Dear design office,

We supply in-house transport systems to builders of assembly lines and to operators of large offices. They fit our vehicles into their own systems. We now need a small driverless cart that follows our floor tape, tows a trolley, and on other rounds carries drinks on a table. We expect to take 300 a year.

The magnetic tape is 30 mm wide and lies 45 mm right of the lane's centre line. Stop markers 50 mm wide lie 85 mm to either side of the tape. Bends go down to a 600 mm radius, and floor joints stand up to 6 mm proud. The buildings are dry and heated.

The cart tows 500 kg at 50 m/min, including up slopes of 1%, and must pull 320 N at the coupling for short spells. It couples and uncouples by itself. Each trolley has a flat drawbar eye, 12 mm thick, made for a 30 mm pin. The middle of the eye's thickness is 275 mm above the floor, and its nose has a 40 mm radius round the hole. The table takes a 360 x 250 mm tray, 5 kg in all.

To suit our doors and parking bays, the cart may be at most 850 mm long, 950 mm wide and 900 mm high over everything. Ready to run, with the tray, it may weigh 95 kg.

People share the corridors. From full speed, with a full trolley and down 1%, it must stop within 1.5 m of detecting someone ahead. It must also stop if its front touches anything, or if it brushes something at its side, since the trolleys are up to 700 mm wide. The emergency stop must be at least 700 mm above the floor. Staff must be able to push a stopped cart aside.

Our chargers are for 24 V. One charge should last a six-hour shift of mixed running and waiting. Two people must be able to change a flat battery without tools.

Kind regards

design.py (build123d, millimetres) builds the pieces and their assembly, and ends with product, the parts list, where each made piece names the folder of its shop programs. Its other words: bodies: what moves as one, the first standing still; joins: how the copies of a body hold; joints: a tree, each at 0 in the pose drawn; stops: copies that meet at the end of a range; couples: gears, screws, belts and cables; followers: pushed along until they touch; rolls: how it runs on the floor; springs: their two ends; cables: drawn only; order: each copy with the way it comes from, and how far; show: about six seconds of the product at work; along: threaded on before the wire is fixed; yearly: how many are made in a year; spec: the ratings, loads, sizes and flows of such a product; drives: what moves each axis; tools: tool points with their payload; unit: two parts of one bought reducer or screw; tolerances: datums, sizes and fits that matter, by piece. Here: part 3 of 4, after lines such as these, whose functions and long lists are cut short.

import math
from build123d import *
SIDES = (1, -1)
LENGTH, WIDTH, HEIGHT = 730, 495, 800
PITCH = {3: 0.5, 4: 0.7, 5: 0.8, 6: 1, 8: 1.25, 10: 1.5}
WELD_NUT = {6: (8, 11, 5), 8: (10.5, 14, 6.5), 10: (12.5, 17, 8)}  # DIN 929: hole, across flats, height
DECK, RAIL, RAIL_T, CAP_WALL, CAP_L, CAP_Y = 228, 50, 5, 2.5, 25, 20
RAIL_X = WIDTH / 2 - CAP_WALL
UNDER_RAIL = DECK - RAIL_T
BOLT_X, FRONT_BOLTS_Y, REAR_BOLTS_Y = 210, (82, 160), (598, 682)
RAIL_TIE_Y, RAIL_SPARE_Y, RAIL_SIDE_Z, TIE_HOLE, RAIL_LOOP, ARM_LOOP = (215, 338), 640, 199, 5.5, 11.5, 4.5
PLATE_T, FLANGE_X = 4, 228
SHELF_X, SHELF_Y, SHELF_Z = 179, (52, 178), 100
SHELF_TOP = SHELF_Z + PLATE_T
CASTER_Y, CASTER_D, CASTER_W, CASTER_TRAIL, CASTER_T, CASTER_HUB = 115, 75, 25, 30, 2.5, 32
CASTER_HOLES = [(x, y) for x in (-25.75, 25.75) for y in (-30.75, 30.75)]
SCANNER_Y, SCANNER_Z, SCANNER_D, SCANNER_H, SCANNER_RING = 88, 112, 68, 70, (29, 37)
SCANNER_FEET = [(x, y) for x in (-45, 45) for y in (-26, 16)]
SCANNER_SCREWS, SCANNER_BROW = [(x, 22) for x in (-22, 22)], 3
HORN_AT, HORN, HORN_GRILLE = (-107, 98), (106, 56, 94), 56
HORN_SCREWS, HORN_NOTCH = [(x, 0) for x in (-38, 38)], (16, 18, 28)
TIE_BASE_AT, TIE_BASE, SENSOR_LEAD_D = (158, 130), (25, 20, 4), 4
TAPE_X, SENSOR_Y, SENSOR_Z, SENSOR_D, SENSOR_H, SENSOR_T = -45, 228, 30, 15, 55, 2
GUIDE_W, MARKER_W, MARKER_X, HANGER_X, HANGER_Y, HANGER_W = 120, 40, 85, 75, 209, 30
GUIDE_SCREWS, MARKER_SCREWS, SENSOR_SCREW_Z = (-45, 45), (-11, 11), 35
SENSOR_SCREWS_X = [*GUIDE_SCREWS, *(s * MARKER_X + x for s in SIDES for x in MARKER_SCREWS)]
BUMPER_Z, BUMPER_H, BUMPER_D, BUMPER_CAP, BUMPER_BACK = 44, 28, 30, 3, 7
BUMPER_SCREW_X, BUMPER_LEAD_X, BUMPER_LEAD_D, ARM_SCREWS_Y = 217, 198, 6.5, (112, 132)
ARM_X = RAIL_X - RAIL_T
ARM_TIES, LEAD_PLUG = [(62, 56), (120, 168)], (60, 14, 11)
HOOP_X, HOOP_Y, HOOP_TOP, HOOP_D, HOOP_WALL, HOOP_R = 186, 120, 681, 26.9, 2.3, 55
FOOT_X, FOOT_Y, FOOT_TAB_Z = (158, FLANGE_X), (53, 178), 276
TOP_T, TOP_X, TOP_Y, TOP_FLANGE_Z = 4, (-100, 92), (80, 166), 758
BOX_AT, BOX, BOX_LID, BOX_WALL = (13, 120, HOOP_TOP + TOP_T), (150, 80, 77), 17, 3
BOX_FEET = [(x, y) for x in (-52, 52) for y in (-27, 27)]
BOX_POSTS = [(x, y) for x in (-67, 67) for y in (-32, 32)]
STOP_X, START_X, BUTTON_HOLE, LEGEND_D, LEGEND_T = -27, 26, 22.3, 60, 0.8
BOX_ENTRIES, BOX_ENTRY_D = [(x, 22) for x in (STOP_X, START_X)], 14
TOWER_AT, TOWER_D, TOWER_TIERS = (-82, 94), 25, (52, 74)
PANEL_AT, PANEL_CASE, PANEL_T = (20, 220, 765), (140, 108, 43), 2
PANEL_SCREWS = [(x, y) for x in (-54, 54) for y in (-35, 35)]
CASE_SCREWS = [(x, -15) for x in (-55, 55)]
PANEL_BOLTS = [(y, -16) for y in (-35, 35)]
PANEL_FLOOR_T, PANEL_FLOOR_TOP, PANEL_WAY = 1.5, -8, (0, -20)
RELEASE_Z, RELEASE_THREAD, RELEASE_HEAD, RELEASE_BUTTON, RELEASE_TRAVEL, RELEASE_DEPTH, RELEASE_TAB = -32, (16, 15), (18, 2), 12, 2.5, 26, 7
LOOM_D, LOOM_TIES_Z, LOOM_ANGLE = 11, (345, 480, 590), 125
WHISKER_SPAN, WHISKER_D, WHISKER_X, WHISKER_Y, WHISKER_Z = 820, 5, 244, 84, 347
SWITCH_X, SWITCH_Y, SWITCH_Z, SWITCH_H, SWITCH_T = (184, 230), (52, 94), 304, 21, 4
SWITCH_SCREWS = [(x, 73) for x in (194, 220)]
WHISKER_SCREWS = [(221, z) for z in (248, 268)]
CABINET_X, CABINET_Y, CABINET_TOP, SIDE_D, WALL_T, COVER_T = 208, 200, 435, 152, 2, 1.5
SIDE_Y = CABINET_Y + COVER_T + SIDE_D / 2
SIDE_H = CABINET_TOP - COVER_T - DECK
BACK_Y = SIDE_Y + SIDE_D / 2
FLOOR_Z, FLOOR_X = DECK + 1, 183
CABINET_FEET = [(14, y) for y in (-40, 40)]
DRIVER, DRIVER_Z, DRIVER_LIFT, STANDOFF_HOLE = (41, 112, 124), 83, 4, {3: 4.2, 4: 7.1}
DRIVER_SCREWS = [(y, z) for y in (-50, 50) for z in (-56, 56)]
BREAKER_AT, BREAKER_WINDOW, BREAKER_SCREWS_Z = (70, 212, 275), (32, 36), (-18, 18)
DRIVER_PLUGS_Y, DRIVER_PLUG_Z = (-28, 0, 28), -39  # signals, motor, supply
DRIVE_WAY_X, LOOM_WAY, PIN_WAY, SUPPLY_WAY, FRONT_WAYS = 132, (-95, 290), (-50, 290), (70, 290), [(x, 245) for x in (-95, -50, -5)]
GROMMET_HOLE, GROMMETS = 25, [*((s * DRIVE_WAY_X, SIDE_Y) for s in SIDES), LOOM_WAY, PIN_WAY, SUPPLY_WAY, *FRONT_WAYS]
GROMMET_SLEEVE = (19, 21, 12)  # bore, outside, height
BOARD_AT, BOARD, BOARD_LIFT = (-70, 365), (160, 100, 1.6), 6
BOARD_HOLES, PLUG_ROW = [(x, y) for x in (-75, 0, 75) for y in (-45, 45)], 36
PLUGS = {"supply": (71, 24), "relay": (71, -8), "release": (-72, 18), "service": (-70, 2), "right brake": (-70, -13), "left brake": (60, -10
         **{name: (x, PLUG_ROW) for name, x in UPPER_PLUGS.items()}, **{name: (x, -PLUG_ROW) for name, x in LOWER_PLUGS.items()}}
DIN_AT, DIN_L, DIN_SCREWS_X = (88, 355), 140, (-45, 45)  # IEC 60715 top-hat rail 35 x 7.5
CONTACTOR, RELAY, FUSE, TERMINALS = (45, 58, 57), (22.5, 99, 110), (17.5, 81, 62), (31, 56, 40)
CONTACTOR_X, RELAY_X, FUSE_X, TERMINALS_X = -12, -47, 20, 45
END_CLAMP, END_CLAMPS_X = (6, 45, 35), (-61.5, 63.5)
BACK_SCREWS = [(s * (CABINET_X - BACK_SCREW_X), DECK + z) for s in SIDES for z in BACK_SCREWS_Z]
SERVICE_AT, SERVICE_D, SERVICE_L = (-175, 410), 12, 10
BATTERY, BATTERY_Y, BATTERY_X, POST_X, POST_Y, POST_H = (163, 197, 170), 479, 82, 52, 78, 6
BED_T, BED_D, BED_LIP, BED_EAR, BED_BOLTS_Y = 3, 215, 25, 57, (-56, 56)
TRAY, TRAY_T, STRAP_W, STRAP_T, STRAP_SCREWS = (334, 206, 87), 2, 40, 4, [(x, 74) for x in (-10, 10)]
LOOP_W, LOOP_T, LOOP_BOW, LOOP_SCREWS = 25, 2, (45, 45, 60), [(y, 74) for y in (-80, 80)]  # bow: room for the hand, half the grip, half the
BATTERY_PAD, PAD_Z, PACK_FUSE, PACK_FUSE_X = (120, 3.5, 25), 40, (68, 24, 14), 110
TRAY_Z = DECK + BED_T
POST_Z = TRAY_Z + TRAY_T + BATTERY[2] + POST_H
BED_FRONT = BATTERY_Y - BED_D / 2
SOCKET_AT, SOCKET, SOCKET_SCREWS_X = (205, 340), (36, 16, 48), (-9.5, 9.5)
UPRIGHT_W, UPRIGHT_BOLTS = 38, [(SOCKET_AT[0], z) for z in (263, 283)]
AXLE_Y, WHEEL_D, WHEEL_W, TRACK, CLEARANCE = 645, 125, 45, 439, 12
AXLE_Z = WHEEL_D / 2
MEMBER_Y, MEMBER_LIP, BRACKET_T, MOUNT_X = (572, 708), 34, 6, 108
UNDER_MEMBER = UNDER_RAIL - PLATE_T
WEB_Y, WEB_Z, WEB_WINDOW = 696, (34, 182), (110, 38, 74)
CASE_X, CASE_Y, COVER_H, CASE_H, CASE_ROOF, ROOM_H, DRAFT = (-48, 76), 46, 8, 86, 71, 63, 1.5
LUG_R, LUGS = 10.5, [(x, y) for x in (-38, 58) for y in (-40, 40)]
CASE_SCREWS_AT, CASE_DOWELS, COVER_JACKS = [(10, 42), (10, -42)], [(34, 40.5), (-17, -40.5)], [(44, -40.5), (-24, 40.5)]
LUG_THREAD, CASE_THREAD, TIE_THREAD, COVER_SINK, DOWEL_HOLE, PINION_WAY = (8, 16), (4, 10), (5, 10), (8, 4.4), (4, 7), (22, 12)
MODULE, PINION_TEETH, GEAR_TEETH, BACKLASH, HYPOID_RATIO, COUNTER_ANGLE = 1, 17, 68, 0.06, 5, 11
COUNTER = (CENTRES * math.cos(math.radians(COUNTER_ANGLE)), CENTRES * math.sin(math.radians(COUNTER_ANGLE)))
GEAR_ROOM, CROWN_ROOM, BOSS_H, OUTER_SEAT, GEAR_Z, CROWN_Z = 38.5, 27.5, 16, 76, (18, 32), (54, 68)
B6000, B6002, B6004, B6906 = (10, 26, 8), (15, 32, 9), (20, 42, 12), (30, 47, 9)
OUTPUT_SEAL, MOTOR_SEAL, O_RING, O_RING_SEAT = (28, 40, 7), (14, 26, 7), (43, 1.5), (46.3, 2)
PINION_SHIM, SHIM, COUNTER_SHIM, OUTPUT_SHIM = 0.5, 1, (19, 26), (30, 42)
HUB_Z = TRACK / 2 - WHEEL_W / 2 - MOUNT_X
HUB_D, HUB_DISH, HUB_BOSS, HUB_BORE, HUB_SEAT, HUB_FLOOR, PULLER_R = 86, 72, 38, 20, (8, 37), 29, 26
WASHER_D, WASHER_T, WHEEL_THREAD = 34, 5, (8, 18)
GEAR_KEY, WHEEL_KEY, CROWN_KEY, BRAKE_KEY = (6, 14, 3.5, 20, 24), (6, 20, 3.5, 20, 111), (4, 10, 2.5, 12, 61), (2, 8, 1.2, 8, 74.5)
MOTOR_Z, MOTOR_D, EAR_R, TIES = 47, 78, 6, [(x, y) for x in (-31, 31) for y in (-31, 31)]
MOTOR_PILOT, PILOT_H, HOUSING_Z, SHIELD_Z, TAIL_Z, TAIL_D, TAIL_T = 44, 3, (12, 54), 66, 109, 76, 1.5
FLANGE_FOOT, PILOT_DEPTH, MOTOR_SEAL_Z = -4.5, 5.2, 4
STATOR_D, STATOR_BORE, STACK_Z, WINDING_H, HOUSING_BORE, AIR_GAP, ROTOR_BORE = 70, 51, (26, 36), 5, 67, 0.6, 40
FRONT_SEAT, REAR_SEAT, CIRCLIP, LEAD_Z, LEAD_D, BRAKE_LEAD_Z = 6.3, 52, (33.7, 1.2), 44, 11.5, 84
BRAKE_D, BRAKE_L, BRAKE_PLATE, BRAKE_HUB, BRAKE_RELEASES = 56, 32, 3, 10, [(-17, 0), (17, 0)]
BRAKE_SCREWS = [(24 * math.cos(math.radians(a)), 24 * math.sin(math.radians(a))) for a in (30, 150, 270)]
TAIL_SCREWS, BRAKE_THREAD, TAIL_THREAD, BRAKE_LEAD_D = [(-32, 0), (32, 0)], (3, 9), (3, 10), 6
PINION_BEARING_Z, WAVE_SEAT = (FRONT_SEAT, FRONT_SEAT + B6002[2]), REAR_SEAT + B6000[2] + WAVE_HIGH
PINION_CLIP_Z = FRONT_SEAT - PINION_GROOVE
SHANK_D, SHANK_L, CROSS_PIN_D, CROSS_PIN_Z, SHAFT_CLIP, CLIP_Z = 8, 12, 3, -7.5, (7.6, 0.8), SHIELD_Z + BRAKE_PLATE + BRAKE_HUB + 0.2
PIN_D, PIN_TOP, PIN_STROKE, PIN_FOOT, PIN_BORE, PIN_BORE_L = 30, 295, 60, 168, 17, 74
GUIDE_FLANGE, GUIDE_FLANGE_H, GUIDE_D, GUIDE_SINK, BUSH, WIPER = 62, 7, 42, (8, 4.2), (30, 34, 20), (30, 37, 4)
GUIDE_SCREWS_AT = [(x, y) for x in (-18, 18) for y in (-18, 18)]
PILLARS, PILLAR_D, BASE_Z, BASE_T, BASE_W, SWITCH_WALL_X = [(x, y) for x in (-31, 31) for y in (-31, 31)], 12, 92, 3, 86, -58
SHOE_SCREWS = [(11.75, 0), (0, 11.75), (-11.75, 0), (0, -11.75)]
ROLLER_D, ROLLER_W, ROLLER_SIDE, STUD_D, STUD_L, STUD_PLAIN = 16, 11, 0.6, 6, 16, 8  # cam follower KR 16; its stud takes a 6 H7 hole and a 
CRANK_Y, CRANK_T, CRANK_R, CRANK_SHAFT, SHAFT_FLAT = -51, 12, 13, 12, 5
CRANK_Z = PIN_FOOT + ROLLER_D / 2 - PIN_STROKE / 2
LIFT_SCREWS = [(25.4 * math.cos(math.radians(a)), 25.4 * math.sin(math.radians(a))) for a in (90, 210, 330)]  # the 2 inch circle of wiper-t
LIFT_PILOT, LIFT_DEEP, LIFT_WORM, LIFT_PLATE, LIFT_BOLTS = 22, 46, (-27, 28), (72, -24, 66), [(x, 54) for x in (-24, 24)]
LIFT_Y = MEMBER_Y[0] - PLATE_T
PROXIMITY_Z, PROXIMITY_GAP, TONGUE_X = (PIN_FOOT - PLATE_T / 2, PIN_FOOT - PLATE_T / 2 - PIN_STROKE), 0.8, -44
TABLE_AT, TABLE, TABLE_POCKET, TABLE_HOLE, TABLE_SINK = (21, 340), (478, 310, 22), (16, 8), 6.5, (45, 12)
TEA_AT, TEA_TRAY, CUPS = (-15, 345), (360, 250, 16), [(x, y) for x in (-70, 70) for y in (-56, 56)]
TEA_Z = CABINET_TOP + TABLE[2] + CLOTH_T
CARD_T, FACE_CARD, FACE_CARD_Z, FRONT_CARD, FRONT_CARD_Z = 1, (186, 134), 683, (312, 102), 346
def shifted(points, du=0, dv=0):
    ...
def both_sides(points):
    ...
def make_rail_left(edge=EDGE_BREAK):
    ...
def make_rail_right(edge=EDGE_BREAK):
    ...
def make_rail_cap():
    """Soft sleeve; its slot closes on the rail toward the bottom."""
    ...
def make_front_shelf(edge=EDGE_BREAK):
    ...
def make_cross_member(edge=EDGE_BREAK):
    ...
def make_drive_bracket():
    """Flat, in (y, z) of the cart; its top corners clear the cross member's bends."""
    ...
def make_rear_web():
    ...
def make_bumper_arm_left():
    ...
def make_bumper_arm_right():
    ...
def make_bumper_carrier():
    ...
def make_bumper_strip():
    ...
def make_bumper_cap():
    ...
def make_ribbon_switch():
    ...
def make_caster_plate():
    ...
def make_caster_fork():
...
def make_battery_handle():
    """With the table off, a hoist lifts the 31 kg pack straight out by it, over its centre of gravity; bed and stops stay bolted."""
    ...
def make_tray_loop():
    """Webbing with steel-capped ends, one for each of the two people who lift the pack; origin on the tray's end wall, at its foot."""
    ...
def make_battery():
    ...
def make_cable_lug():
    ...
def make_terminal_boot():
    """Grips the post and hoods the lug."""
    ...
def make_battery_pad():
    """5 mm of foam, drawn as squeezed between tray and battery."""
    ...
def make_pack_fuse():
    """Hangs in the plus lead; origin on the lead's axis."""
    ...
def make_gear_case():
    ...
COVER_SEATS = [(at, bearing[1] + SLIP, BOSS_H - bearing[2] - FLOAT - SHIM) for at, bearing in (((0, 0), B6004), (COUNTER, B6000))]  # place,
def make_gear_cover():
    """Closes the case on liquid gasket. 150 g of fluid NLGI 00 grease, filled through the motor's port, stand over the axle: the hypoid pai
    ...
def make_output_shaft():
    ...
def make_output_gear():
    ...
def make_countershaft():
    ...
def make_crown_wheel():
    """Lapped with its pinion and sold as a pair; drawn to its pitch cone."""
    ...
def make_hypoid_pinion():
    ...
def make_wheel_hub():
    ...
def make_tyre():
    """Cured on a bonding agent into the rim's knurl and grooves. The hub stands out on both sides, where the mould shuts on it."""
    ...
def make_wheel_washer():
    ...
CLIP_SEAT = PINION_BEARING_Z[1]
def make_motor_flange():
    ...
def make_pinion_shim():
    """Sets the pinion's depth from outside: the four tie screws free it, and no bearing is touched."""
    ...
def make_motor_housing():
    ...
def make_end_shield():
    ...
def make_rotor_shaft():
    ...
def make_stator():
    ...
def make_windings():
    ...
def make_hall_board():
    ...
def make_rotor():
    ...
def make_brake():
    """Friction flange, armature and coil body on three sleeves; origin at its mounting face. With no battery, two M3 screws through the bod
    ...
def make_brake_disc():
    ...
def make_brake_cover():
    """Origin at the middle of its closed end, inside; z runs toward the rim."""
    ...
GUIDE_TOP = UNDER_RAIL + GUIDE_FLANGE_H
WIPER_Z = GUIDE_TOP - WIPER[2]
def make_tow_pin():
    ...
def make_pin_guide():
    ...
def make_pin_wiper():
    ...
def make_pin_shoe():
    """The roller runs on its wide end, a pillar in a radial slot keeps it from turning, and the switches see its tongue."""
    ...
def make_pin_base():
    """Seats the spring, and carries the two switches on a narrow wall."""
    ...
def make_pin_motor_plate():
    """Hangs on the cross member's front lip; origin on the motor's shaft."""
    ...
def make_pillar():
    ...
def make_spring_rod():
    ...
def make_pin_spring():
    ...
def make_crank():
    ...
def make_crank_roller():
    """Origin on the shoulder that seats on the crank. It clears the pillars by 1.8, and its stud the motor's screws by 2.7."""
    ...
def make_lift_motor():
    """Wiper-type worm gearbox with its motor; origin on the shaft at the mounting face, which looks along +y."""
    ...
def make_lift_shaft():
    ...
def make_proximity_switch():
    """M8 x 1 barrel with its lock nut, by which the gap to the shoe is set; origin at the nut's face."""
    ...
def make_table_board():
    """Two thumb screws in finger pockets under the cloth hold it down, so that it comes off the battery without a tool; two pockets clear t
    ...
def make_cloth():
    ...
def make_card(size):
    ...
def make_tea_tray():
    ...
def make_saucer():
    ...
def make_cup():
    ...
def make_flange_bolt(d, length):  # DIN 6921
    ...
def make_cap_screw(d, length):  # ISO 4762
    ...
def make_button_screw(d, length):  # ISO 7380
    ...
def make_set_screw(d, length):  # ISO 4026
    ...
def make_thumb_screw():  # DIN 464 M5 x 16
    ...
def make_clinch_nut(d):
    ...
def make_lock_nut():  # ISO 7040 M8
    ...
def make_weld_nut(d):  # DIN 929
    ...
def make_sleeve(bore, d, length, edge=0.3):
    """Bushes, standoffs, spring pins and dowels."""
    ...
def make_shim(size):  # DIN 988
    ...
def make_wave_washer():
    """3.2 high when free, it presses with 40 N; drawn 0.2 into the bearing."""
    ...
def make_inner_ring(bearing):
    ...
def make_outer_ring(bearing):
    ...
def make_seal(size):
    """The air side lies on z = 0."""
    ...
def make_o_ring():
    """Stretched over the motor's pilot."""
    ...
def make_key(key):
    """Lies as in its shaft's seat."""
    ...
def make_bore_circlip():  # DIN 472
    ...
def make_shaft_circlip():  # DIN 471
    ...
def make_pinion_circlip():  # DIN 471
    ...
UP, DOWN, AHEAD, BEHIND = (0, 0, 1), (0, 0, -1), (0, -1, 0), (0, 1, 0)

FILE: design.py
GEARBOXES = [Location(Plane((s * MOUNT_X, AXLE_Y, AXLE_Z), AHEAD, (s, 0, 0))) for s in SIDES]
OUTPUTS = [box * Rot(Z=COUNTER_ANGLE) for box in GEARBOXES]
COUNTERS = [box * Pos(*COUNTER) * Rot(Z=COUNTER_ANGLE) for box in GEARBOXES]
MOTOR_X, MOTOR_Y = MOUNT_X + MOTOR_Z, AXLE_Y - CASE_X[1]
MOTORS = [Location(Plane((s * MOTOR_X, MOTOR_Y, AXLE_Z), (1, 0, 0), AHEAD)) for s in SIDES]
WALLS = [Pos(s * CABINET_X, SIDE_Y, DECK) * Rot(Z=90 - 90 * s) for s in SIDES]
LEVERS = [Pos(s * WHISKER_X, WHISKER_Y, WHISKER_Z) * Rot(Z=90 - 90 * s) for s in SIDES]
PIN, PACK, BUMPER, CASTER = Pos(0, AXLE_Y, 0), Pos(0, BATTERY_Y, TRAY_Z), Pos(0, 0, BUMPER_Z), Pos(0, CASTER_Y, SHELF_Z)
CASTER_WHEEL = Location(Plane((0, CASTER_Y + CASTER_TRAIL, CASTER_D / 2), BEHIND, (1, 0, 0)))
LID = Pos(*BOX_AT) * Pos(Z=BOX[2])
DIN = Location(Plane((DIN_AT[0], BACK_Y, DIN_AT[1]), (1, 0, 0), AHEAD))
CONTROLLER = Location(Plane((BOARD_AT[0], BACK_Y - BOARD_LIFT, BOARD_AT[1]), (1, 0, 0), AHEAD))
CONNECTOR = Pos(SOCKET_AT[0], BED_FRONT, SOCKET_AT[1])
CRANK = Location(Plane((0, AXLE_Y + CRANK_Y - CRANK_T, CRANK_Z), UP, BEHIND))
LIFT = Pos(0, LIFT_Y, CRANK_Z)
RELEASE = Location(Plane((PANEL_AT[0], PANEL_AT[1] + PANEL_CASE[1] / 2, PANEL_AT[2] + RELEASE_Z), (1, 0, 0), BEHIND))
LEGEND = LID * Pos(X=STOP_X)
FRONT_BOLTS, REAR_BOLTS = (both_sides([(BOLT_X, y) for y in rows]) for rows in (FRONT_BOLTS_Y, REAR_BOLTS_Y))
POSTS = both_sides([(BATTERY_X - POST_X, BATTERY_Y + k * POST_Y) for k in (-1, 1)])
LUGS_ON_POSTS = [Pos(*post, POST_Z) * Rot(Z=a) for post, a in zip(POSTS, (10, -135, 45, -45))]  # the leads leave the middle of the strap free for a hoist's hook
PACK_FUSE_AT = Vector(PACK_FUSE_X, (LUGS_ON_POSTS[2] * Pos(X=44)).position.Y, POST_Z + 4)
BED_BOLTS = both_sides([(BOLT_X, BATTERY_Y + y) for y in BED_BOLTS_Y])
ARM_SLOPE = Vector(0, *ARM_TIES[1]) - Vector(0, *ARM_TIES[0])
LEAD_PLUGS = [Location(Plane(Vector(s * (ARM_X - PLATE_T), *ARM_TIES[0]) + ARM_SLOPE / 2, ARM_SLOPE, (-s, 0, 0))) for s in SIDES]


def spread(axis, level, points, way=1):
    """Places for fasteners at a level along an axis, their heads toward way."""
    index = "xyz".index(axis)
    head = [way * (k == index) for k in range(3)]
    return [Location(Plane((*p[:index], level, *p[index:]), z_dir=head)) for p in points]


def copies(piece, places, frames=(Location(),)):
    return [frame * place * piece for frame in frames for place in places]


if __name__ == "__main__":
    here = [Location()]
    m6, m5 = make_flange_bolt(6, 12), make_flange_bolt(5, 8)
    m4, m4_short, m3 = make_button_screw(4, 8), make_button_screw(4, 6), make_button_screw(3, 6)
    assembly = Compound(children=[
        Location() * make_rail_left(),  # Rail left-1
        Location() * make_rail_right(),  # Rail right-1
        *copies(make_rail_cap(), [Location(Plane((s * RAIL_X, y, DECK), (s, 0, 0) if s * k < 0 else UP, (0, k, 0))) for y, k in ((CAP_Y, 1), (LENGTH, -1)) for s in SIDES]),  # Rail cap
        Location() * make_front_shelf(),  # Front shelf-1
        Location() * make_cross_member(),  # Cross member-1
        *copies(make_drive_bracket(), [Pos(X=s * (MOUNT_X - BRACKET_T / 2)) for s in SIDES]),  # Drive bracket
        Pos(Y=WEB_Y) * make_rear_web(),  # Rear web-1
        *copies(make_weld_nut(10), spread("z", UNDER_MEMBER, FRONT_BOLTS + REAR_BOLTS, -1)),  # Weld nut
        *copies(make_weld_nut(8), spread("z", UNDER_RAIL, BED_BOLTS, -1)),  # Bed nut
        *copies(make_flange_bolt(10, 25), spread("z", DECK + PLATE_T, FRONT_BOLTS)),  # Front frame bolt
        *copies(make_flange_bolt(10, 20), spread("z", DECK, REAR_BOLTS)),  # Rear frame bolt

        Location() * make_bumper_arm_left(),  # Bumper arm left-1
        Location() * make_bumper_arm_right(),  # Bumper arm right-1
        *copies(make_weld_nut(6), [p for s in SIDES for p in spread("x", s * (ARM_X - PLATE_T), [(y, RAIL_SIDE_Z) for y in ARM_SCREWS_Y], -s)]),  # Arm nut
        *copies(make_button_screw(6, 16), [p for s in SIDES for p in spread("x", s * RAIL_X, [(y, RAIL_SIDE_Z) for y in ARM_SCREWS_Y], s)]),  # Arm screw
        *copies(make_mount_tie(ARM_LOOP, PLATE_T), [Location(Plane((s * (ARM_X - PLATE_T), *p), ARM_SLOPE, (-s, 0, 0))) for s in SIDES for p in ARM_TIES]),  # Arm tie
        *copies(make_mount_tie(RAIL_LOOP, RAIL_T), [Location(Plane((s * ARM_X, y, RAIL_SIDE_Z), BEHIND, (-s, 0, 0))) for s in SIDES for y in RAIL_TIE_Y]),  # Rail tie
        *copies(make_lead_plug(), LEAD_PLUGS),  # Bumper lead plug
        BUMPER * make_bumper_carrier(),  # Bumper carrier-1
        *copies(make_sleeve(3.2, BUMPER_LEAD_D + 0.2, BUMPER_BACK + 2), spread("y", BUMPER_D - BUMPER_BACK, both_sides([(BUMPER_LEAD_X, BUMPER_Z)]))),  # Lead bush
        BUMPER * make_bumper_strip(),  # Bumper strip-1
        BUMPER * make_ribbon_switch(),  # Bumper ribbon switch-1
        *copies(make_bumper_cap(), [Pos(X=s * (WIDTH - BUMPER_CAP) / 2) for s in SIDES], [BUMPER]),  # Bumper cap
        *copies(make_flange_bolt(5, 10), spread("y", BUMPER_D + PLATE_T, both_sides([(BUMPER_SCREW_X, BUMPER_Z)]))),  # Bumper bolt

        CASTER * make_caster_plate(),  # Caster plate-1
        CASTER * make_caster_fork(),  # Caster fork-1
        CASTER_WHEEL * make_caster_wheel(),  # Caster wheel-1
        CASTER_WHEEL * make_caster_tread(),  # Caster tread-1
        *copies(make_button_screw(8, 20), spread("z", PLATE_T, CASTER_HOLES), [CASTER]),  # Caster bolt
        *copies(make_lock_nut(), [place * Rot(Z=30) for place in spread("z", -CASTER_T, CASTER_HOLES, -1)], [CASTER]),  # Caster nut
        Pos(0, SCANNER_Y, SHELF_TOP) * make_scanner_bracket(),  # Scanner bracket-1
        Pos(0, SCANNER_Y, SCANNER_Z) * make_scanner(),  # Scanner-1
        Pos(0, SCANNER_Y, SCANNER_Z) * make_scanner_ring(),  # Scanner window shade-1
        *copies(make_button_screw(4, 12), spread("y", SCANNER_Y + SCANNER_D / 2 + PLATE_T, shifted(SCANNER_SCREWS, 0, SCANNER_Z))),  # Scanner screw
        *copies(m4, spread("z", SHELF_TOP + PLATE_T, shifted(SCANNER_FEET, 0, SCANNER_Y))),  # Scanner bracket bolt
        Pos(*HORN_AT, SHELF_TOP) * make_horn(),  # Melody horn-1
        *copies(make_flange_bolt(5, 12), spread("z", SHELF_Z, shifted(HORN_SCREWS, *HORN_AT), -1)),  # Horn bolt
        Pos(X=TAPE_X) * make_sensor_bracket(),  # Sensor bracket-1
        *copies(m4_short, spread("z", SHELF_TOP + SENSOR_T, [(TAPE_X + s * HANGER_X, HANGER_Y) for s in SIDES])),  # Sensor bracket bolt
        Pos(TAPE_X, SENSOR_Y - SENSOR_T, SENSOR_Z) * make_floor_sensor(GUIDE_W, GUIDE_SCREWS),  # Guide sensor-1
        *copies(make_floor_sensor(MARKER_W, MARKER_SCREWS), [Pos(TAPE_X + s * MARKER_X, SENSOR_Y - SENSOR_T, SENSOR_Z) for s in SIDES]),  # Marker sensor
        *copies(make_button_screw(4, 10), spread("y", SENSOR_Y, [(TAPE_X + x, SENSOR_Z + SENSOR_SCREW_Z) for x in SENSOR_SCREWS_X])),  # Sensor screw
        Location(Plane((SHELF_X, *TIE_BASE_AT), BEHIND, (1, 0, 0))) * make_tie_base(),  # Tie base-1

        Pos(Y=HOOP_Y) * make_hoop(),  # Hoop-1
        Location() * make_hoop_foot_left(),  # Hoop foot left-1
        Location() * make_hoop_foot_right(),  # Hoop foot right-1
        *copies(make_gusset(), [Pos(s * HOOP_X, HOOP_Y, DECK + PLATE_T) * Rot(Z=a) for s in SIDES for a in range(0, 360, 90)]),  # Gusset
        Location() * make_top_plate(),  # Top plate-1
        Pos(*BOX_AT) * make_control_box(),  # Control box-1
        *copies(m4, spread("z", BOX_WALL, BOX_FEET), [Pos(*BOX_AT)]),  # Box screw
        *copies(make_grommet(BOX_ENTRY_D, 9, TOP_T + BOX_WALL, 1.5), spread("z", -TOP_T, BOX_ENTRIES), [Pos(*BOX_AT)]),  # Box grommet
        LID * make_control_box_lid(),  # Control box lid-1
        *copies(make_cap_screw(4, 25), spread("z", -3.5, BOX_POSTS), [LID]),  # Lid screw
        LEGEND * make_legend_plate(),  # Stop legend plate-1
        LEGEND * Pos(Z=LEGEND_T) * make_button_body(14, 20),  # Emergency stop body-1
        LEGEND * Pos(Z=LEGEND_T) * make_stop_head(),  # Emergency stop button-1
        LID * Pos(X=START_X) * make_button_body(12, 24),  # Start button body-1
        LID * Pos(X=START_X) * make_start_head(),  # Start button-1
        *copies(make_ring_nut(22, 26, 6), spread("z", -BOX_WALL, [(STOP_X, 0), (START_X, 0)], -1), [LID]),  # Button nut
        Pos(*TOWER_AT, BOX_AT[2]) * make_tower_base(),  # Signal tower-1
        Pos(*TOWER_AT, BOX_AT[2] + TOWER_TIERS[0]) * make_tower_lens(TOWER_TIERS[1] - TOWER_TIERS[0]),  # Tower amber lens-1
        Pos(*TOWER_AT, BOX_AT[2] + TOWER_TIERS[1]) * make_tower_lens(HEIGHT - BOX_AT[2] - TOWER_TIERS[1], True),  # Tower clear lens-1
        *copies(make_ring_nut(14, 19, 5), spread("z", HOOP_TOP, [TOWER_AT], -1)),  # Tower nut
        Pos(*PANEL_AT) * make_panel_case(),  # Panel case-1
        Pos(*PANEL_AT) * make_touch_panel(),  # Touch panel-1
        Pos(*PANEL_AT) * make_touch_glass(),  # Touch panel glass-1
        *copies(m3, spread("z", -PANEL_T, PANEL_SCREWS, -1), [Pos(*PANEL_AT)]),  # Panel screw
        *copies(m4_short, spread("y", TOP_Y[1] + PANEL_T, shifted(CASE_SCREWS, *PANEL_AT[::2]))),  # Panel case screw
        RELEASE * make_release_switch(),  # Brake release switch-1
        RELEASE * make_release_button(),  # Brake release button-1
        RELEASE * Pos(Z=-PANEL_T - 3) * make_ring_nut(RELEASE_THREAD[0], 18, 3),  # Brake release nut-1
        Pos(*PANEL_AT) * make_panel_floor(),  # Panel floor-1
        *copies(make_clinch_nut(5), [p for s in SIDES for p in spread("x", s * (PANEL_CASE[0] / 2 - PANEL_T - PANEL_FLOOR_T), PANEL_BOLTS, -s)], [Pos(*PANEL_AT)]),  # Panel nut
        *copies(m5, [p for s in SIDES for p in spread("x", s * PANEL_CASE[0] / 2, PANEL_BOLTS, s)], [Pos(*PANEL_AT)]),  # Panel bolt
        Pos(*PANEL_AT) * Pos(*PANEL_WAY, -PANEL_CASE[2]) * make_grommet(BOX_ENTRY_D, 9, PANEL_FLOOR_T, 1.5),  # Panel grommet-1
        *copies(make_loom_tie(), [Pos(-HOOP_X, HOOP_Y, z) * Rot(Z=LOOM_ANGLE) for z in LOOM_TIES_Z]),  # Loom tie

        Location() * make_whisker_bracket_left(),  # Whisker bracket left-1
        Location() * make_whisker_bracket_right(),  # Whisker bracket right-1
        *copies(m4, spread("y", FOOT_Y[0] - SWITCH_T, both_sides(WHISKER_SCREWS), -1)),  # Whisker bracket screw
        Location() * make_whisker_switch_left(),  # Whisker switch left-1
        Location() * make_whisker_switch_right(),  # Whisker switch right-1
        *copies(make_button_screw(4, 25), spread("z", SWITCH_Z + SWITCH_H, both_sides(SWITCH_SCREWS))),  # Switch screw
        LEVERS[0] * make_whisker_lever(),  # Whisker lever left-1
        LEVERS[1] * make_whisker_lever(),  # Whisker lever right-1
        *copies(make_whisker(), spread("x", -6, [(0, 0)]), LEVERS),  # Whisker
        *copies(make_set_screw(4, 6), spread("z", WHISKER_D / 2 + 6, [(10, 0)]), LEVERS),  # Whisker set screw

        *copies(make_cabinet_side(), here, WALLS),  # Cabinet side
        Location() * make_cabinet_back(),  # Cabinet back-1
        Location() * make_cabinet_cover(),  # Cabinet cover-1
        *copies(make_clinch_nut(5), spread("y", BACK_Y - WALL_T, BACK_SCREWS, -1)),  # Back nut
        *copies(make_clinch_nut(5), spread("z", DECK + SIDE_H - WALL_T, COVER_SCREWS, -1)),  # Cover nut
        *copies(make_clinch_nut(5), spread("z", DECK + SIDE_H - WALL_T, TABLE_SCREWS, -1)),  # Table nut
        *copies(m5, spread("z", WALL_T, CABINET_FEET), WALLS),  # Cabinet bolt
        *copies(m5, spread("y", BACK_Y + WALL_T, BACK_SCREWS)),  # Back bolt
        *copies(m5, spread("z", CABINET_TOP, COVER_SCREWS)),  # Cover bolt
        *copies(make_sleeve(4, STANDOFF_HOLE[4], WALL_T + DRIVER_LIFT, 0.1), spread("x", 0, shifted(DRIVER_SCREWS, 0, DRIVER_Z), -1), WALLS),  # Driver standoff
        *copies(make_driver(), [Pos(-WALL_T - DRIVER_LIFT, 0, DRIVER_Z)], WALLS),  # Motor driver
        *copies(make_button_screw(4, 16), spread("x", -WALL_T - DRIVER_LIFT - 3, shifted(DRIVER_SCREWS, 0, DRIVER_Z), -1), WALLS),  # Driver screw with thread lock
        Pos(*BREAKER_AT) * make_breaker(),  # Main breaker-1
        *copies(m3, spread("y", -WALL_T, [(0, z) for z in BREAKER_SCREWS_Z], -1), [Pos(*BREAKER_AT)]),  # Breaker screw
        CONTROLLER * make_controller_board(),  # Controller board-1
        *copies(make_sleeve(3, STANDOFF_HOLE[3], BOARD_LIFT + WALL_T, 0.1), spread("z", -BOARD_LIFT - WALL_T, BOARD_HOLES), [CONTROLLER]),  # Board standoff
        *copies(m3, spread("z", BOARD[2], BOARD_HOLES), [CONTROLLER]),  # Board screw
        DIN * make_din_rail(),  # Mounting rail-1
        *copies(make_clinch_nut(4), spread("z", -WALL_T, [(x, 0) for x in DIN_SCREWS_X], -1), [DIN]),  # Mounting rail nut
        *copies(m4_short, spread("z", 1, [(x, 0) for x in DIN_SCREWS_X]), [DIN]),  # Mounting rail screw
        *copies(make_rail_device(END_CLAMP, 1), [Pos(X=x) for x in END_CLAMPS_X], [DIN]),  # End clamp
        DIN * Pos(X=CONTACTOR_X) * make_rail_device(CONTACTOR, 4),  # Contactor-1
        DIN * Pos(X=RELAY_X) * make_rail_device(RELAY, 3),  # Safety relay-1
        DIN * Pos(X=FUSE_X) * make_rail_device(FUSE, 1),  # Control fuse-1
        DIN * Pos(X=TERMINALS_X) * make_rail_device(TERMINALS, 5),  # Terminal block-1
        *copies(make_sleeve_grommet(), spread("z", FLOOR_Z, GROMMETS)),  # Grommet
        *copies(make_sleeve_tie(), spread("z", FLOOR_Z + GROMMET_SLEEVE[2] - 4, GROMMETS)),  # Grommet tie
        *copies(make_service_socket(), spread("y", BACK_Y + WALL_T, [SERVICE_AT])),  # Service socket
        *copies(make_ring_nut(SERVICE_D, 15, 3), spread("y", BACK_Y, [SERVICE_AT], -1)),  # Service nut

        Pos(0, BATTERY_Y, DECK) * make_battery_bed(),  # Battery bed-1
        Location() * make_socket_post(),  # Socket post-1
        *copies(make_clinch_nut(5), spread("y", BED_FRONT + BED_T, UPRIGHT_BOLTS)),  # Post nut
        *copies(make_flange_bolt(5, 10), spread("y", BED_FRONT - BED_T, UPRIGHT_BOLTS, -1)),  # Post bolt
        CONNECTOR * make_battery_socket(),  # Battery socket-1
        CONNECTOR * make_battery_plug(),  # Battery plug-1
        *copies(make_cap_screw(3, 20), spread("y", SOCKET[1], [(x, 0) for x in SOCKET_SCREWS_X]), [CONNECTOR]),  # Socket screw
        *copies(make_tray_stop(), [Rot(Z=0), Rot(Z=180)], [PACK]),  # Tray stop
        *copies(make_flange_bolt(8, 20), spread("z", TRAY_Z + BED_T, BED_BOLTS)),  # Bed bolt
        PACK * make_battery_tray(),  # Battery tray-1
        PACK * make_battery_handle(),  # Battery handle-1
        *copies(make_tray_loop(), [Pos(X=s * TRAY[0] / 2) * Rot(Z=90 - 90 * s) for s in SIDES], [PACK]),  # Tray loop
        *copies(make_clinch_nut(5), [p for s in SIDES for p in spread("y", s * (TRAY[1] / 2 - TRAY_T), STRAP_SCREWS, -s)]
                + [p for s in SIDES for p in spread("x", s * (TRAY[0] / 2 - TRAY_T), LOOP_SCREWS, -s)], [PACK]),  # Handle nut
        *copies(make_button_screw(5, 8), [p for s in SIDES for p in spread("y", s * (TRAY[1] / 2 + STRAP_T), STRAP_SCREWS, s)]
                + [p for s in SIDES for p in spread("x", s * (TRAY[0] / 2 + STRAP_T), LOOP_SCREWS, s)], [PACK]),  # Handle screw
        *copies(make_battery(), [Rot(Z=a) * Pos(BATTERY_X, 0, TRAY_T) for a in (0, 180)], [PACK]),  # Battery
        *copies(make_battery_pad(), [Pos(s * BATTERY_X, k * (TRAY[1] / 2 - TRAY_T - BATTERY_PAD[1] / 2), PAD_Z) for k in SIDES for s in SIDES], [PACK]),  # Battery pad
        *copies(make_cable_lug(), LUGS_ON_POSTS),  # Cable lug
        *copies(m6, spread("z", POST_Z + 2, POSTS)),  # Terminal bolt
        *copies(make_terminal_boot(), LUGS_ON_POSTS),  # Terminal boot
        Pos(PACK_FUSE_AT) * make_pack_fuse(),  # Battery fuse-1

        *copies(make_gear_case(), GEARBOXES),  # Gear case
        *copies(make_gear_cover(), GEARBOXES),  # Gear cover
        *copies(make_sleeve(0, 4, 12), spread("z", COVER_H - 6, CASE_DOWELS), GEARBOXES),  # Cover dowel
        *copies(make_cap_screw(4, 12), spread("z", COVER_SINK[1], CASE_SCREWS_AT, -1), GEARBOXES),  # Gear cover screw
        *copies(make_button_screw(8, 25), spread("z", -BRACKET_T, LUGS, -1), GEARBOXES),  # Gearbox bolt
        *copies(make_output_shaft(), OUTPUTS),  # Output shaft
        *copies(make_output_gear(), OUTPUTS),  # Output gear
        *copies(make_key(GEAR_KEY), OUTPUTS),  # Gear key
        *copies(make_inner_ring(B6004), [Pos(Z=BOSS_H - B6004[2])], OUTPUTS),  # Cover bearing inner
        *copies(make_outer_ring(B6004), [Pos(Z=BOSS_H - B6004[2])], OUTPUTS),  # Cover bearing outer
        *copies(make_inner_ring(B6906), [Pos(Z=OUTER_SEAT - B6906[2])], OUTPUTS),  # Wheel bearing inner
        *copies(make_outer_ring(B6906), [Pos(Z=OUTER_SEAT - B6906[2])], OUTPUTS),  # Wheel bearing outer
        *copies(make_seal(OUTPUT_SEAL), spread("z", CASE_H - 0.5, [(0, 0)], -1), OUTPUTS),  # Output seal
        *copies(make_countershaft(), COUNTERS),  # Countershaft
        *copies(make_crown_wheel(), COUNTERS),  # Crown wheel
        *copies(make_key(CROWN_KEY), COUNTERS),  # Crown key
        *copies(make_inner_ring(B6000), [Pos(Z=z - B6000[2]) for z in (OUTER_SEAT, BOSS_H)], COUNTERS),  # Counter bearing inner
        *copies(make_outer_ring(B6000), [Pos(Z=z - B6000[2]) for z in (OUTER_SEAT, BOSS_H)], COUNTERS),  # Counter bearing outer
        *copies(make_shim(COUNTER_SHIM), [Pos(Z=OUTER_SEAT), Pos(Z=COVER_SEATS[1][2])], COUNTERS),  # Counter shim
        *copies(make_shim(OUTPUT_SHIM), [Pos(Z=COVER_SEATS[0][2])], OUTPUTS),  # Output shim
        *copies(make_wheel_hub(), [Pos(Z=HUB_Z)], OUTPUTS),  # Wheel hub
        *copies(make_tyre(), [Pos(Z=HUB_Z)], OUTPUTS),  # Tyre
        *copies(make_key(WHEEL_KEY), OUTPUTS),  # Wheel key
        *copies(make_wheel_washer(), [Pos(Z=HUB_Z + HUB_SEAT[1])], OUTPUTS),  # Wheel washer
        *copies(make_flange_bolt(8, 20), [Pos(Z=HUB_Z + HUB_SEAT[1] + WASHER_T)], OUTPUTS),  # Wheel bolt with thread lock

        *copies(make_o_ring(), [Pos(Z=-O_RING_SEAT[1] / 2)], MOTORS),  # Flange O-ring
        *copies(make_pinion_shim(), MOTORS),  # Pinion shim
        *copies(make_motor_flange(), MOTORS),  # Motor flange
        *copies(make_motor_housing(), MOTORS),  # Motor housing
        *copies(make_end_shield(), MOTORS),  # End shield
        *copies(make_cap_screw(5, 75), spread("z", SHIELD_Z, TIES), MOTORS),  # Tie screw
        *copies(make_stator(), MOTORS),  # Motor stator
        *copies(make_windings(), MOTORS),  # Motor windings
        *copies(make_hall_board(), MOTORS),  # Hall encoder board
        *copies(make_rotor(), MOTORS),  # Motor rotor

        *copies(make_rotor_shaft(), MOTORS),  # Rotor shaft
        *copies(make_hypoid_pinion(), MOTORS),  # Hypoid pinion
        *copies(make_sleeve(1.8, CROSS_PIN_D, 12, 0.2), spread("x", -6, [(0, CROSS_PIN_Z)]), MOTORS),  # Pinion pin
        *copies(make_seal(MOTOR_SEAL), spread("z", MOTOR_SEAL_Z, [(0, 0)], -1), MOTORS),  # Motor seal
        *copies(make_inner_ring(B6002), [Pos(Z=PINION_BEARING_Z[0])], MOTORS),  # Pinion bearing inner
        *copies(make_outer_ring(B6002), [Pos(Z=PINION_BEARING_Z[0])], MOTORS),  # Pinion bearing outer
        *copies(make_bore_circlip(), [Pos(Z=CLIP_SEAT)], MOTORS),  # Bearing circlip
        *copies(make_pinion_circlip(), [Pos(Z=PINION_CLIP_Z)], MOTORS),  # Pinion circlip
        *copies(make_inner_ring(B6000), [Pos(Z=REAR_SEAT)], MOTORS),  # Tail bearing inner
        *copies(make_outer_ring(B6000), [Pos(Z=REAR_SEAT)], MOTORS),  # Tail bearing outer
        *copies(make_wave_washer(), spread("z", WAVE_SEAT, [(0, 0)], -1), MOTORS),  # Tail wave washer
        *copies(make_brake(), [Pos(Z=SHIELD_Z)], MOTORS),  # Brake
        *copies(make_brake_disc(), [Pos(Z=SHIELD_Z)], MOTORS),  # Brake disc
        *copies(make_key(BRAKE_KEY), MOTORS),  # Brake key
        *copies(make_shaft_circlip(), [Pos(Z=CLIP_Z)], MOTORS),  # Brake clip
        *copies(make_cap_screw(3, 40), spread("z", SHIELD_Z + BRAKE_L, BRAKE_SCREWS), MOTORS),  # Brake screw with thread lock
        *copies(make_brake_cover(), [Pos(Z=TAIL_Z - TAIL_T) * Rot(X=180)], MOTORS),  # Brake cover
        *copies(make_grommet(LEAD_D, 9.8, 4.7), spread("y", MOTOR_D / 2, [(0, LEAD_Z)], -1), MOTORS),  # Motor grommet
        *copies(make_grommet(BRAKE_LEAD_D, 3.2, 1.8), spread("y", TAIL_D / 2, [(0, BRAKE_LEAD_Z)], -1), MOTORS),  # Brake grommet
        *copies(make_cap_screw(3, 50), spread("z", TAIL_Z, TAIL_SCREWS), MOTORS),  # Brake cover screw

        PIN * make_tow_pin(),  # Tow pin-1
        PIN * make_pin_guide(),  # Pin guide-1
        *copies(make_sleeve(*BUSH), [Pos(Z=PIN_FOOT + 1), Pos(Z=WIPER_Z - 1 - BUSH[2])], [PIN]),  # Pin bush
        PIN * Pos(Z=WIPER_Z) * make_pin_wiper(),  # Pin wiper-1
        *copies(make_cap_screw(4, 8), spread("z", GUIDE_TOP - GUIDE_SINK[1], GUIDE_SCREWS_AT), [PIN]),  # Guide screw
        PIN * Pos(Z=PIN_FOOT) * make_pin_shoe(),  # Pin shoe-1
        *copies(make_cap_screw(3, 10), spread("z", PIN_FOOT - PLATE_T, SHOE_SCREWS, -1), [PIN]),  # Shoe screw
        *copies(make_pillar(), spread("z", BASE_Z, PILLARS), [PIN]),  # Pillar
        *copies(m6, spread("z", UNDER_RAIL, PILLARS) + spread("z", BASE_Z - BASE_T, [*PILLARS, (0, 0)], -1), [PIN]),  # Pillar bolt
        PIN * make_pin_base(),  # Pin base-1
        PIN * Pos(Z=BASE_Z) * make_spring_rod(),  # Spring rod-1
        PIN * Pos(Z=BASE_Z) * make_pin_spring(),  # Pin spring-1
        LIFT * make_pin_motor_plate(),  # Pin motor plate-1
        *copies(m6, spread("y", 0, LIFT_BOLTS, -1), [LIFT]),  # Motor plate bolt
        LIFT * make_lift_motor(),  # Pin motor-1
        LIFT * make_lift_shaft(),  # Pin motor shaft-1
        *copies(make_button_screw(6, 12), spread("y", PLATE_T, LIFT_SCREWS), [LIFT]),  # Pin motor screw with thread lock
        CRANK * make_crank(),  # Crank-1
        *copies(make_set_screw(6, 8), spread("y", -SHAFT_FLAT - 8, [(0, CRANK_T / 2)], -1), [CRANK]),  # Crank set screw
        CRANK * Pos(PIN_STROKE / 2, 0, CRANK_T) * make_crank_roller(),  # Crank roller-1
        CRANK * Pos(PIN_STROKE / 2, 0, -3) * make_ring_nut(STUD_D, 10, 3),  # Roller nut with thread lock-1
        *copies(make_proximity_switch(), spread("x", SWITCH_WALL_X, [(0, z) for z in PROXIMITY_Z], -1), [PIN]),  # Pin end switch

        Pos(*TABLE_AT, CABINET_TOP) * make_table_board(),  # Table board-1
        *copies(make_thumb_screw(), spread("z", CABINET_TOP + TABLE[2] - TABLE_SINK[1], TABLE_SCREWS)),  # Table thumb screw
        Pos(TABLE_AT[0], TEA_AT[1], CABINET_TOP + TABLE[2]) * make_cloth(),  # Cloth-1
        Pos(*TEA_AT, TEA_Z) * make_tea_tray(),  # Tea tray-1
        *copies(make_saucer(), spread("z", TEA_Z + 4, shifted(CUPS, *TEA_AT))),  # Saucer
        *copies(make_cup(), spread("z", TEA_Z + 12, shifted(CUPS, *TEA_AT))),  # Cup
        Pos(BOX_AT[0], BOX_AT[1] - BOX[1] / 2, FACE_CARD_Z) * make_card(FACE_CARD),  # Face card-1
        Pos(0, CABINET_Y, FRONT_CARD_Z) * make_card(FRONT_CARD),  # Front card-1
    ])


# The product

S235, DC01, AL, BLACK, MOTOR_GREY = "mild steel S235", "steel DC01", "aluminium 6061-T6", "#17181a paint", "#a3a8b2 paint"
OUT = {1: (1, 0, 0), 2: (-1, 0, 0)}
IN = {1: OUT[2], 2: OUT[1]}
HAND = {1: "left", 2: "right"}


def made(name, material, finish, **more):
    return {name: {"folder": name.lower().replace(" ", "_"), "material": material, "finish": finish, **more}}


def bought(name, what, material=None, finish=None, grams=None, threads=None, **more):
    words = {"bought": what, "material": material, "finish": finish, "grams": grams, "threads": threads, **more}
    return {name: {key: value for key, value in words.items() if value is not None}}


def threads(d, axis, start, end, points=((0, 0),), male=False, pitch=None):
    index = "xyz".index(axis)
    return [{"male": male, "d": d, "pitch": pitch or PITCH[d], "from": [*p[:index], start, *p[index:]], "to": [*p[:index], end, *p[index:]]} for p in points]


def flange_bolt(name, d, length):
    return bought(name, f"hex flange bolt M{d} x {length}, class 8.8, zinc plated, DIN 6921", "steel, class 8.8", "zinc steel", None, threads(d, "z", -PITCH[d], -length, male=True))


def weld_nut(name, d):
    return bought(name, f"hexagon weld nut M{d}, DIN 929", S235, BLACK, None, threads(d, "z", -0.1 * d, WELD_NUT[d][2]))


def screw(name, what, finish="zinc steel"):
    return bought(name, what, finish=finish)


def bearing(name, number):
    return {**bought(f"{name} inner", f"BEARING {number}"), **bought(f"{name} outer", f"BEARING {number}")}


def shim(name, size):
    return bought(name, f"shim ring {size[0]} x {size[1]} x {SHIM}, steel, DIN 988", "steel strip, cold rolled", "steel")


def key(name, size):
    return bought(name, f"round-ended parallel key {size[0]} x {size[0]} x {size[1]}, DIN 6885 form A", "steel C45", "bright steel")


def grommet(name, hole):
    return bought(name, f"rubber grommet for a {hole} mm hole", "rubber", "black rubber", flexible=True)


def each(name, count, drive=1):
    """The copies of a piece; for one in both drives, those of that drive."""
    return [f"{name}-{(drive - 1) * count + k + 1}" for k in range(count)]


def put(names, way=None, travel=40, **more):
    return {"put": [names] if isinstance(names, str) else names, **({"from": way, "travel": travel} if way else {}), **more}


def group(name, *steps):
    return {"group": name, "steps": list(steps)}


def rings(name, k):
    return [f"{name} inner-{k}", f"{name} outer-{k}"]


def drive_steps(k):
    """One gearmotor, built aside and bolted to its bracket, and its wheel. The motor's circlip and seal follow its shaft, so that a sleeve can back the bearing's inner ring in the press.
    The two gear shafts get their bearings on the bench, and slide into the case and out of it together, in mesh."""
    n = lambda name: f"{name}-{k}"
    radial = lambda frames: tuple(round(v, 4) for v in Plane(frames[k - 1]).x_dir)
    counter_shims = each("Counter shim", 2, k)
    return [
        group(n("rotor"), put(n("Rotor shaft")), put(n("Motor rotor"), AHEAD, 70), put(n("Hypoid pinion"), BEHIND, 25), put(n("Pinion pin"), OUT[1], 20),
              put(rings("Tail bearing", k), AHEAD), put(n("Brake key"), OUT[1], 10)),
        group(n("stator"), put(n("Motor housing")), put([n("Motor stator"), n("Motor windings"), n("Hall encoder board")], AHEAD), put(n("Motor grommet"), UP, 15)),
        group(n("motor"), put(n("Motor flange")), put(rings("Pinion bearing", k), AHEAD, 20), put(n("Bearing circlip"), AHEAD, 15),
              put("@" + n("rotor"), AHEAD, 50), put(n("Pinion circlip"), BEHIND, 30), put(n("Motor seal"), BEHIND, 30), put("@" + n("stator"), AHEAD, 80), put(n("Tail wave washer"), AHEAD, 30), put(n("End shield"), AHEAD),
              put([n("Brake"), n("Brake disc")], AHEAD, 25), put(each("Brake screw with thread lock", 3, k), AHEAD, 45), put(n("Brake clip"), AHEAD, 25),
              put(n("Pinion shim"), BEHIND, 30), put(n("Flange O-ring"), BEHIND, 30)),
        group(n("countershaft"), put(n("Countershaft")), put(n("Crown key"), radial(COUNTERS), 10), put(n("Crown wheel"), OUT[k], 30), put(rings("Counter bearing", 2 * k - 1), OUT[k], 15),
              put(rings("Counter bearing", 2 * k), IN[k], 15)),
        group(n("gear train"), put(n("Output shaft")), put(rings("Wheel bearing", k), OUT[k], 65), put(n("Gear key"), radial(OUTPUTS), 10), put(n("Output gear"), IN[k], 35),
              put(rings("Cover bearing", k), IN[k], 20), put("@" + n("countershaft"), radial(COUNTERS), 30)),
        group(n("cover"), put(n("Gear cover")), put([n("Output shim"), counter_shims[1]], OUT[k], 20)),
        group(n("gearmotor"), put(n("Gear case")), put(counter_shims[0], IN[k], 75), put("@" + n("gear train"), IN[k], 130),
              put(each("Cover dowel", 2, k), IN[k], 15), put("@" + n("cover"), IN[k], 20), put(each("Gear cover screw", 2, k), IN[k], 20), put(n("Output seal"), OUT[k], 55),
              put("@" + n("motor"), AHEAD), put(each("Tie screw", 4, k), AHEAD, 85),
              put(n("Brake cover"), AHEAD, 50), put(n("Brake grommet"), UP, 15), put(each("Brake cover screw", 2, k), AHEAD, 55)),
        put("@" + n("gearmotor"), OUT[k], 30), put(each("Gearbox bolt", 4, k), IN[k], 30), put(n("Wheel key"), radial(OUTPUTS), 15),
        group(n("wheel"), put(n("Wheel hub")), put(n("Tyre"), OUT[k], 50)),  # the tyre comes cured on its hub
        put("@" + n("wheel"), OUT[k], 50), put(n("Wheel washer"), OUT[k], 20), put(n("Wheel bolt with thread lock"), OUT[k], 25)]


def drive_joins(k):
    """The glue is retaining compound. Inner rings are pressed and outer rings slide, so that the box opens and the rotor grows against its wave washer; only the pinion's bearing, which locates it, is bonded."""
    pressed = [("Cover bearing inner", "Output shaft"), ("Wheel bearing inner", "Output shaft"), ("Output seal", "Gear case"), ("Output gear", "Output shaft"),
               ("Crown wheel", "Countershaft"), ("Hypoid pinion", "Rotor shaft"), ("Pinion pin", "Rotor shaft"),
               ("Motor seal", "Motor flange"), ("Pinion bearing inner", "Rotor shaft"), ("Tail bearing inner", "Rotor shaft")]
    return [*([f"{a}-{k}", f"{b}-{k}", "press"] for a, b in pressed),
            *([ring, f"Countershaft-{k}", "press"] for ring in each("Counter bearing inner", 2, k)),
            *([dowel, f"Gear case-{k}", "press"] for dowel in each("Cover dowel", 2, k)),
            [f"Pinion bearing outer-{k}", f"Motor flange-{k}", "glue"], [f"Motor stator-{k}", f"Motor housing-{k}", "glue"], [f"Motor rotor-{k}", f"Rotor shaft-{k}", "glue"], [f"Tyre-{k}", f"Wheel hub-{k}", "overmould"]]


def drive_bodies(k):
    named = lambda *names: [f"{name}-{k}" for name in names]
    return {f"{HAND[k]} wheel": named("Wheel hub", "Tyre", "Wheel key", "Wheel washer", "Wheel bolt with thread lock", "Output shaft", "Output gear", "Gear key", "Cover bearing inner", "Wheel bearing inner"),
            f"{HAND[k]} countershaft": named("Countershaft", "Crown wheel", "Crown key") + each("Counter bearing inner", 2, k),
            f"{HAND[k]} rotor": named("Rotor shaft", "Motor rotor", "Hypoid pinion", "Pinion pin", "Pinion bearing inner", "Pinion circlip", "Tail bearing inner", "Brake disc", "Brake key", "Brake clip"),
            f"{HAND[k]} whisker": [f"Whisker lever {HAND[k]}-1", *named("Whisker", "Whisker set screw")]}


def joint(name, kind, at, axis, on="frame", **more):
    return {"name": name, "type": kind, "on": on, "moves": name, "at": list(at), "axis": axis, **more}


def drive_joints(k):
    hand = HAND[k]
    return [joint(f"{hand} wheel", "hinge", (OUT[k][0] * TRACK / 2, AXLE_Y, AXLE_Z), OUT[1]), joint(f"{hand} countershaft", "hinge", (COUNTERS[k - 1] * Pos(Z=MOTOR_Z)).position, OUT[1]),
            joint(f"{hand} rotor", "hinge", (MOTORS[k - 1] * Pos(Z=STACK_Z[0])).position, AHEAD), joint(f"{hand} whisker", "hinge", LEVERS[k - 1].position, UP, range=[-90, 90])]


def cable(d, path, finish="black rubber", sweep=4):
    """A cable along a line of corners, bent round each to sweep diameters, or as widely as the room allows."""
    points = [Vector(p) for p in path]
    ways, runs = zip(*(((b - a).normalized(), (b - a).length) for a, b in zip(points, points[1:])))
    turns = [0, *(math.tan(math.radians(a.get_angle(b)) / 2) for a, b in zip(ways, ways[1:])), 0]
    through = [(points[0], ways[0])]
    for k in range(1, len(ways)):
        reach = turns[k] * min(sweep * d, *((runs[j] - 1) / (turns[j] + turns[j + 1] + 1e-6) for j in (k - 1, k)))
        through += [(points[k] - ways[k - 1] * reach, ways[k - 1]), (points[k] + ways[k] * reach, ways[k])] if reach > 0.2 else []
    return {"d": d, "finish": finish, "through": [["frame", [round(v, 2) for v in at], [round(v, 3) for v in way]] for at, way in (*through, (points[-1], ways[-1]))]}


def abreast(path, offset):
    """The path of a cable that keeps its place in a bundle, offset at the start."""
    points, offset = [Vector(p) for p in path], Vector(offset)
    beside = [points[0] + offset]
    for a, b, c in zip(points, points[1:], points[2:]):
        way = (b - a).normalized()
        mitre = (way + (c - b).normalized()).normalized()
        beside.append(b + offset - way * (offset.dot(mitre) / way.dot(mitre)))
        offset -= mitre * 2 * offset.dot(mitre)
    return [*beside, points[-1] + offset]


def to_plug(name, stand_off=32):
    """The last two corners of a cable that ends on the controller board."""
    return [(CONTROLLER * Pos(*PLUGS[name], BOARD[2] + z)).position for z in (stand_off, 0)]


def up_through(way, name, place, low=RAIL_SIDE_Z):
    """From under the cabinet, through a grommet, to the board."""
    x, y = way[0] + place[0], way[1] + place[1]
    return [(x, y, low), (x, y, FLOOR_Z + 40), *to_plug(name)]


def clamp(device_x, size, way, end, out=0):
    """A point before a terminal of a device on the rail; end is 1 above and -1 below."""
    return (DIN * Pos(device_x + way, end * (size[1] / 2 + out), size[2] - 19)).position


def driver_plug(k, plug, out=0):
    return (WALLS[k - 1] * Pos(-WALL_T - DRIVER_LIFT - DRIVER[0] - out, DRIVER_PLUGS_Y[plug], DRIVER_Z + DRIVER_PLUG_Z)).position


def supply_cables():
    lug = lambda k, out: (LUGS_ON_POSTS[k] * Pos(24 + out, 0, 4)).position
    fused = lambda end: PACK_FUSE_AT + Vector(end * PACK_FUSE[0] / 2, 0, 0)
    over, y, (x, z), (wx, wy) = POST_Z + 4, BED_FRONT + SOCKET[1] / 2, SOCKET_AT, SUPPLY_WAY
    plus, minus, plug_top, socket_foot = x + 8, x - 8, z + SOCKET[2] / 2 + 33, z - SOCKET[2] / 2
    line, load = ((BREAKER_AT[0], BREAKER_AT[1] + 42, BREAKER_AT[2] + k) for k in (-15, 15))
    contactor, fuse, relay, block = (lambda *at, on=on: clamp(*on, *at) for on in ((CONTACTOR_X, CONTACTOR), (FUSE_X, FUSE), (RELAY_X, RELAY), (TERMINALS_X, TERMINALS)))
    red, blue, gap = "red rubber", "blue rubber", (BACK_Y + WALL_T + BED_FRONT) / 2
    return [cable(5, [lug(1, 0), (0, lug(1, 0).Y - lug(1, 0).X, over), lug(3, 0)], red, 6),
            cable(5, [lug(2, 0), lug(2, 20), fused(-1)], red),
            cable(5, [fused(1), (plus, PACK_FUSE_AT.Y, over), (plus, y, over), (plus, y, plug_top)], red),
            cable(5, [lug(0, 0), lug(0, 40), (minus, lug(0, 40).Y, over), (minus, y, over), (minus, y, plug_top)]),
            cable(5, [(plus, y, socket_foot), (plus, y, 302), (181, y + 8, 274), (181, gap, 258), (181, gap, 195), (wx, wy - 4, 195), (wx, wy - 4, line[2]), line], red),
            cable(5, [(minus, y, socket_foot), (minus, y, 304), (174, y, 284), (174, gap, 264), (174, gap, 205), (wx + 3, wy + 4, 205), (wx + 3, wy + 4, 262), block(12, -1, 34), block(12, -1)]),
            cable(5, [load, contactor(-6, -1, 36), contactor(-6, -1)], red),
            cable(5, [contactor(-6, 1), contactor(-6, 1, 28), block(-12, 1, 29), block(-12, 1)], red),
            cable(6.5, [block(0, -1), block(0, -1, 14), driver_plug(1, 2, 28), driver_plug(1, 2)]),
            cable(6.5, [block(-12, -1), block(-12, -1, 80), (-113, 328, 247), driver_plug(2, 2, 48), driver_plug(2, 2)]),
            cable(2.2, [contactor(-2.2, -1), contactor(-2.2, -1, 24), fuse(0, -1, 12.5), fuse(0, -1)], red),
            cable(2.2, [fuse(0, 1), fuse(0, 1, 26), (12, 310, 421), *abreast(to_plug("supply", 36), (0, 0, -2))], red),
            cable(2.2, [block(12, 1), block(12, 1, 43), (8, 318, 426), *abreast(to_plug("supply", 28), (0, 0, 2))], blue),
            cable(3.5, [relay(0, 1), relay(0, 1, 15), contactor(17, 1, 35), contactor(17, 1)], "grey rubber"),
            cable(3.5, [contactor(-17, 1), contactor(-17, 1, 28), (20, 300, 412), *to_plug("contactor", 46)], "grey rubber"),
            cable(6.5, [relay(0, -1), relay(0, -1, 23), (0, 280, 282), *to_plug("relay", 50)], "grey rubber"),
            cable(3.5, [*((SERVICE_AT[0], BACK_Y + WALL_T - SERVICE_L - out, SERVICE_AT[1]) for out in (0, 25)), *to_plug("service", 26)], "grey rubber"),
            cable(4, [driver_plug(1, 0), driver_plug(1, 0, 40), (95, 268, 275), (20, 268, 272), (-16, 305, 272), *to_plug("left driver", 40)], "grey rubber"),
            cable(4, [driver_plug(2, 0), driver_plug(2, 0, 31), *to_plug("right driver", 40)], "grey rubber")]


def side_cables(k):
    """Motor, Hall sensors and brake; whisker; one end of the bumper's ribbon."""
    s, hand, rail_x, arm_x = OUT[k][0], HAND[k], ARM_X - tie_reach(RAIL_LOOP), ARM_X - PLATE_T - tie_reach(ARM_LOOP)
    way, lead_y, brake_y, whisker_z = FRONT_WAYS[1 + s], MOTOR_Y - LEAD_Z + 0.8, MOTOR_Y - BRAKE_LEAD_Z, SWITCH_Z + SWITCH_H / 2
    trunk = [(s * rail_x, 400, RAIL_SIDE_Z), (s * rail_x, SIDE_Y, RAIL_SIDE_Z), (s * DRIVE_WAY_X, SIDE_Y, RAIL_SIDE_Z), driver_plug(k, 1, CABINET_X - WALL_T - DRIVER_LIFT - DRIVER[0] - DRIVE_WAY_X), driver_plug(k, 1)]
    rise = lambda x, y, r, top: [(s * (MOTOR_X + x), y, AXLE_Z + r), (s * (MOTOR_X + x), y, top)]
    across = {1: [(105, 308, 260), (10, 308, 260)], 2: []}[k]
    low, high = (Vector(s * arm_x, *p) + ARM_SLOPE.normalized() * reach for p, reach in zip(ARM_TIES, (-20, 14)))
    plug = lambda end: (LEAD_PLUGS[k - 1] * Pos(end * LEAD_PLUG[0] / 2, 0, tie_reach(ARM_LOOP))).position
    return [cable(6, [*rise(-1.6, lead_y, 32, 158), *abreast(trunk, (0, 0, -2))]),
            cable(3, [*rise(3.2, lead_y, 31.5, 166), *abreast(trunk, (s * 2.2, 0, 2.6))], "grey rubber", 8),
            cable(3, [*rise(0, brake_y, BRAKE_D / 2, 172), *abreast(trunk, (-s * 2.2, 0, 2.6))[:3], (s * (DRIVE_WAY_X - 2.6), SIDE_Y + 4, 258), *across,
                      *to_plug(f"{hand} brake", 36)], "#b0483c rubber", 8),
            cable(5.5, [(s * SWITCH_X[0], 62, whisker_z), (s * 152, 58, whisker_z), (s * 142, 42, 262), (s * 152, 40, 196), (s * 222, 40, 192), (s * 222, 150, 192), (s * rail_x, 185, RAIL_SIDE_Z + 2),
                        (s * rail_x, way[1] + 4, RAIL_SIDE_Z + 2), *up_through(way, f"{hand} whisker", (-4, 4), RAIL_SIDE_Z + 2)], sweep=5),
            cable(3, [(s * BUMPER_LEAD_X, BUMPER_D - BUMPER_BACK, BUMPER_Z), (s * BUMPER_LEAD_X, 50, BUMPER_Z), low, plug(-1)], "#c8ccd0 rubber"),
            cable(3, [plug(1), high, (s * rail_x, 200, RAIL_SIDE_Z - 3), (s * rail_x, way[1] - 4, RAIL_SIDE_Z - 3), *up_through(way, f"{hand} bumper", (-4, -4), RAIL_SIDE_Z - 3)], "#c8ccd0 rubber")]
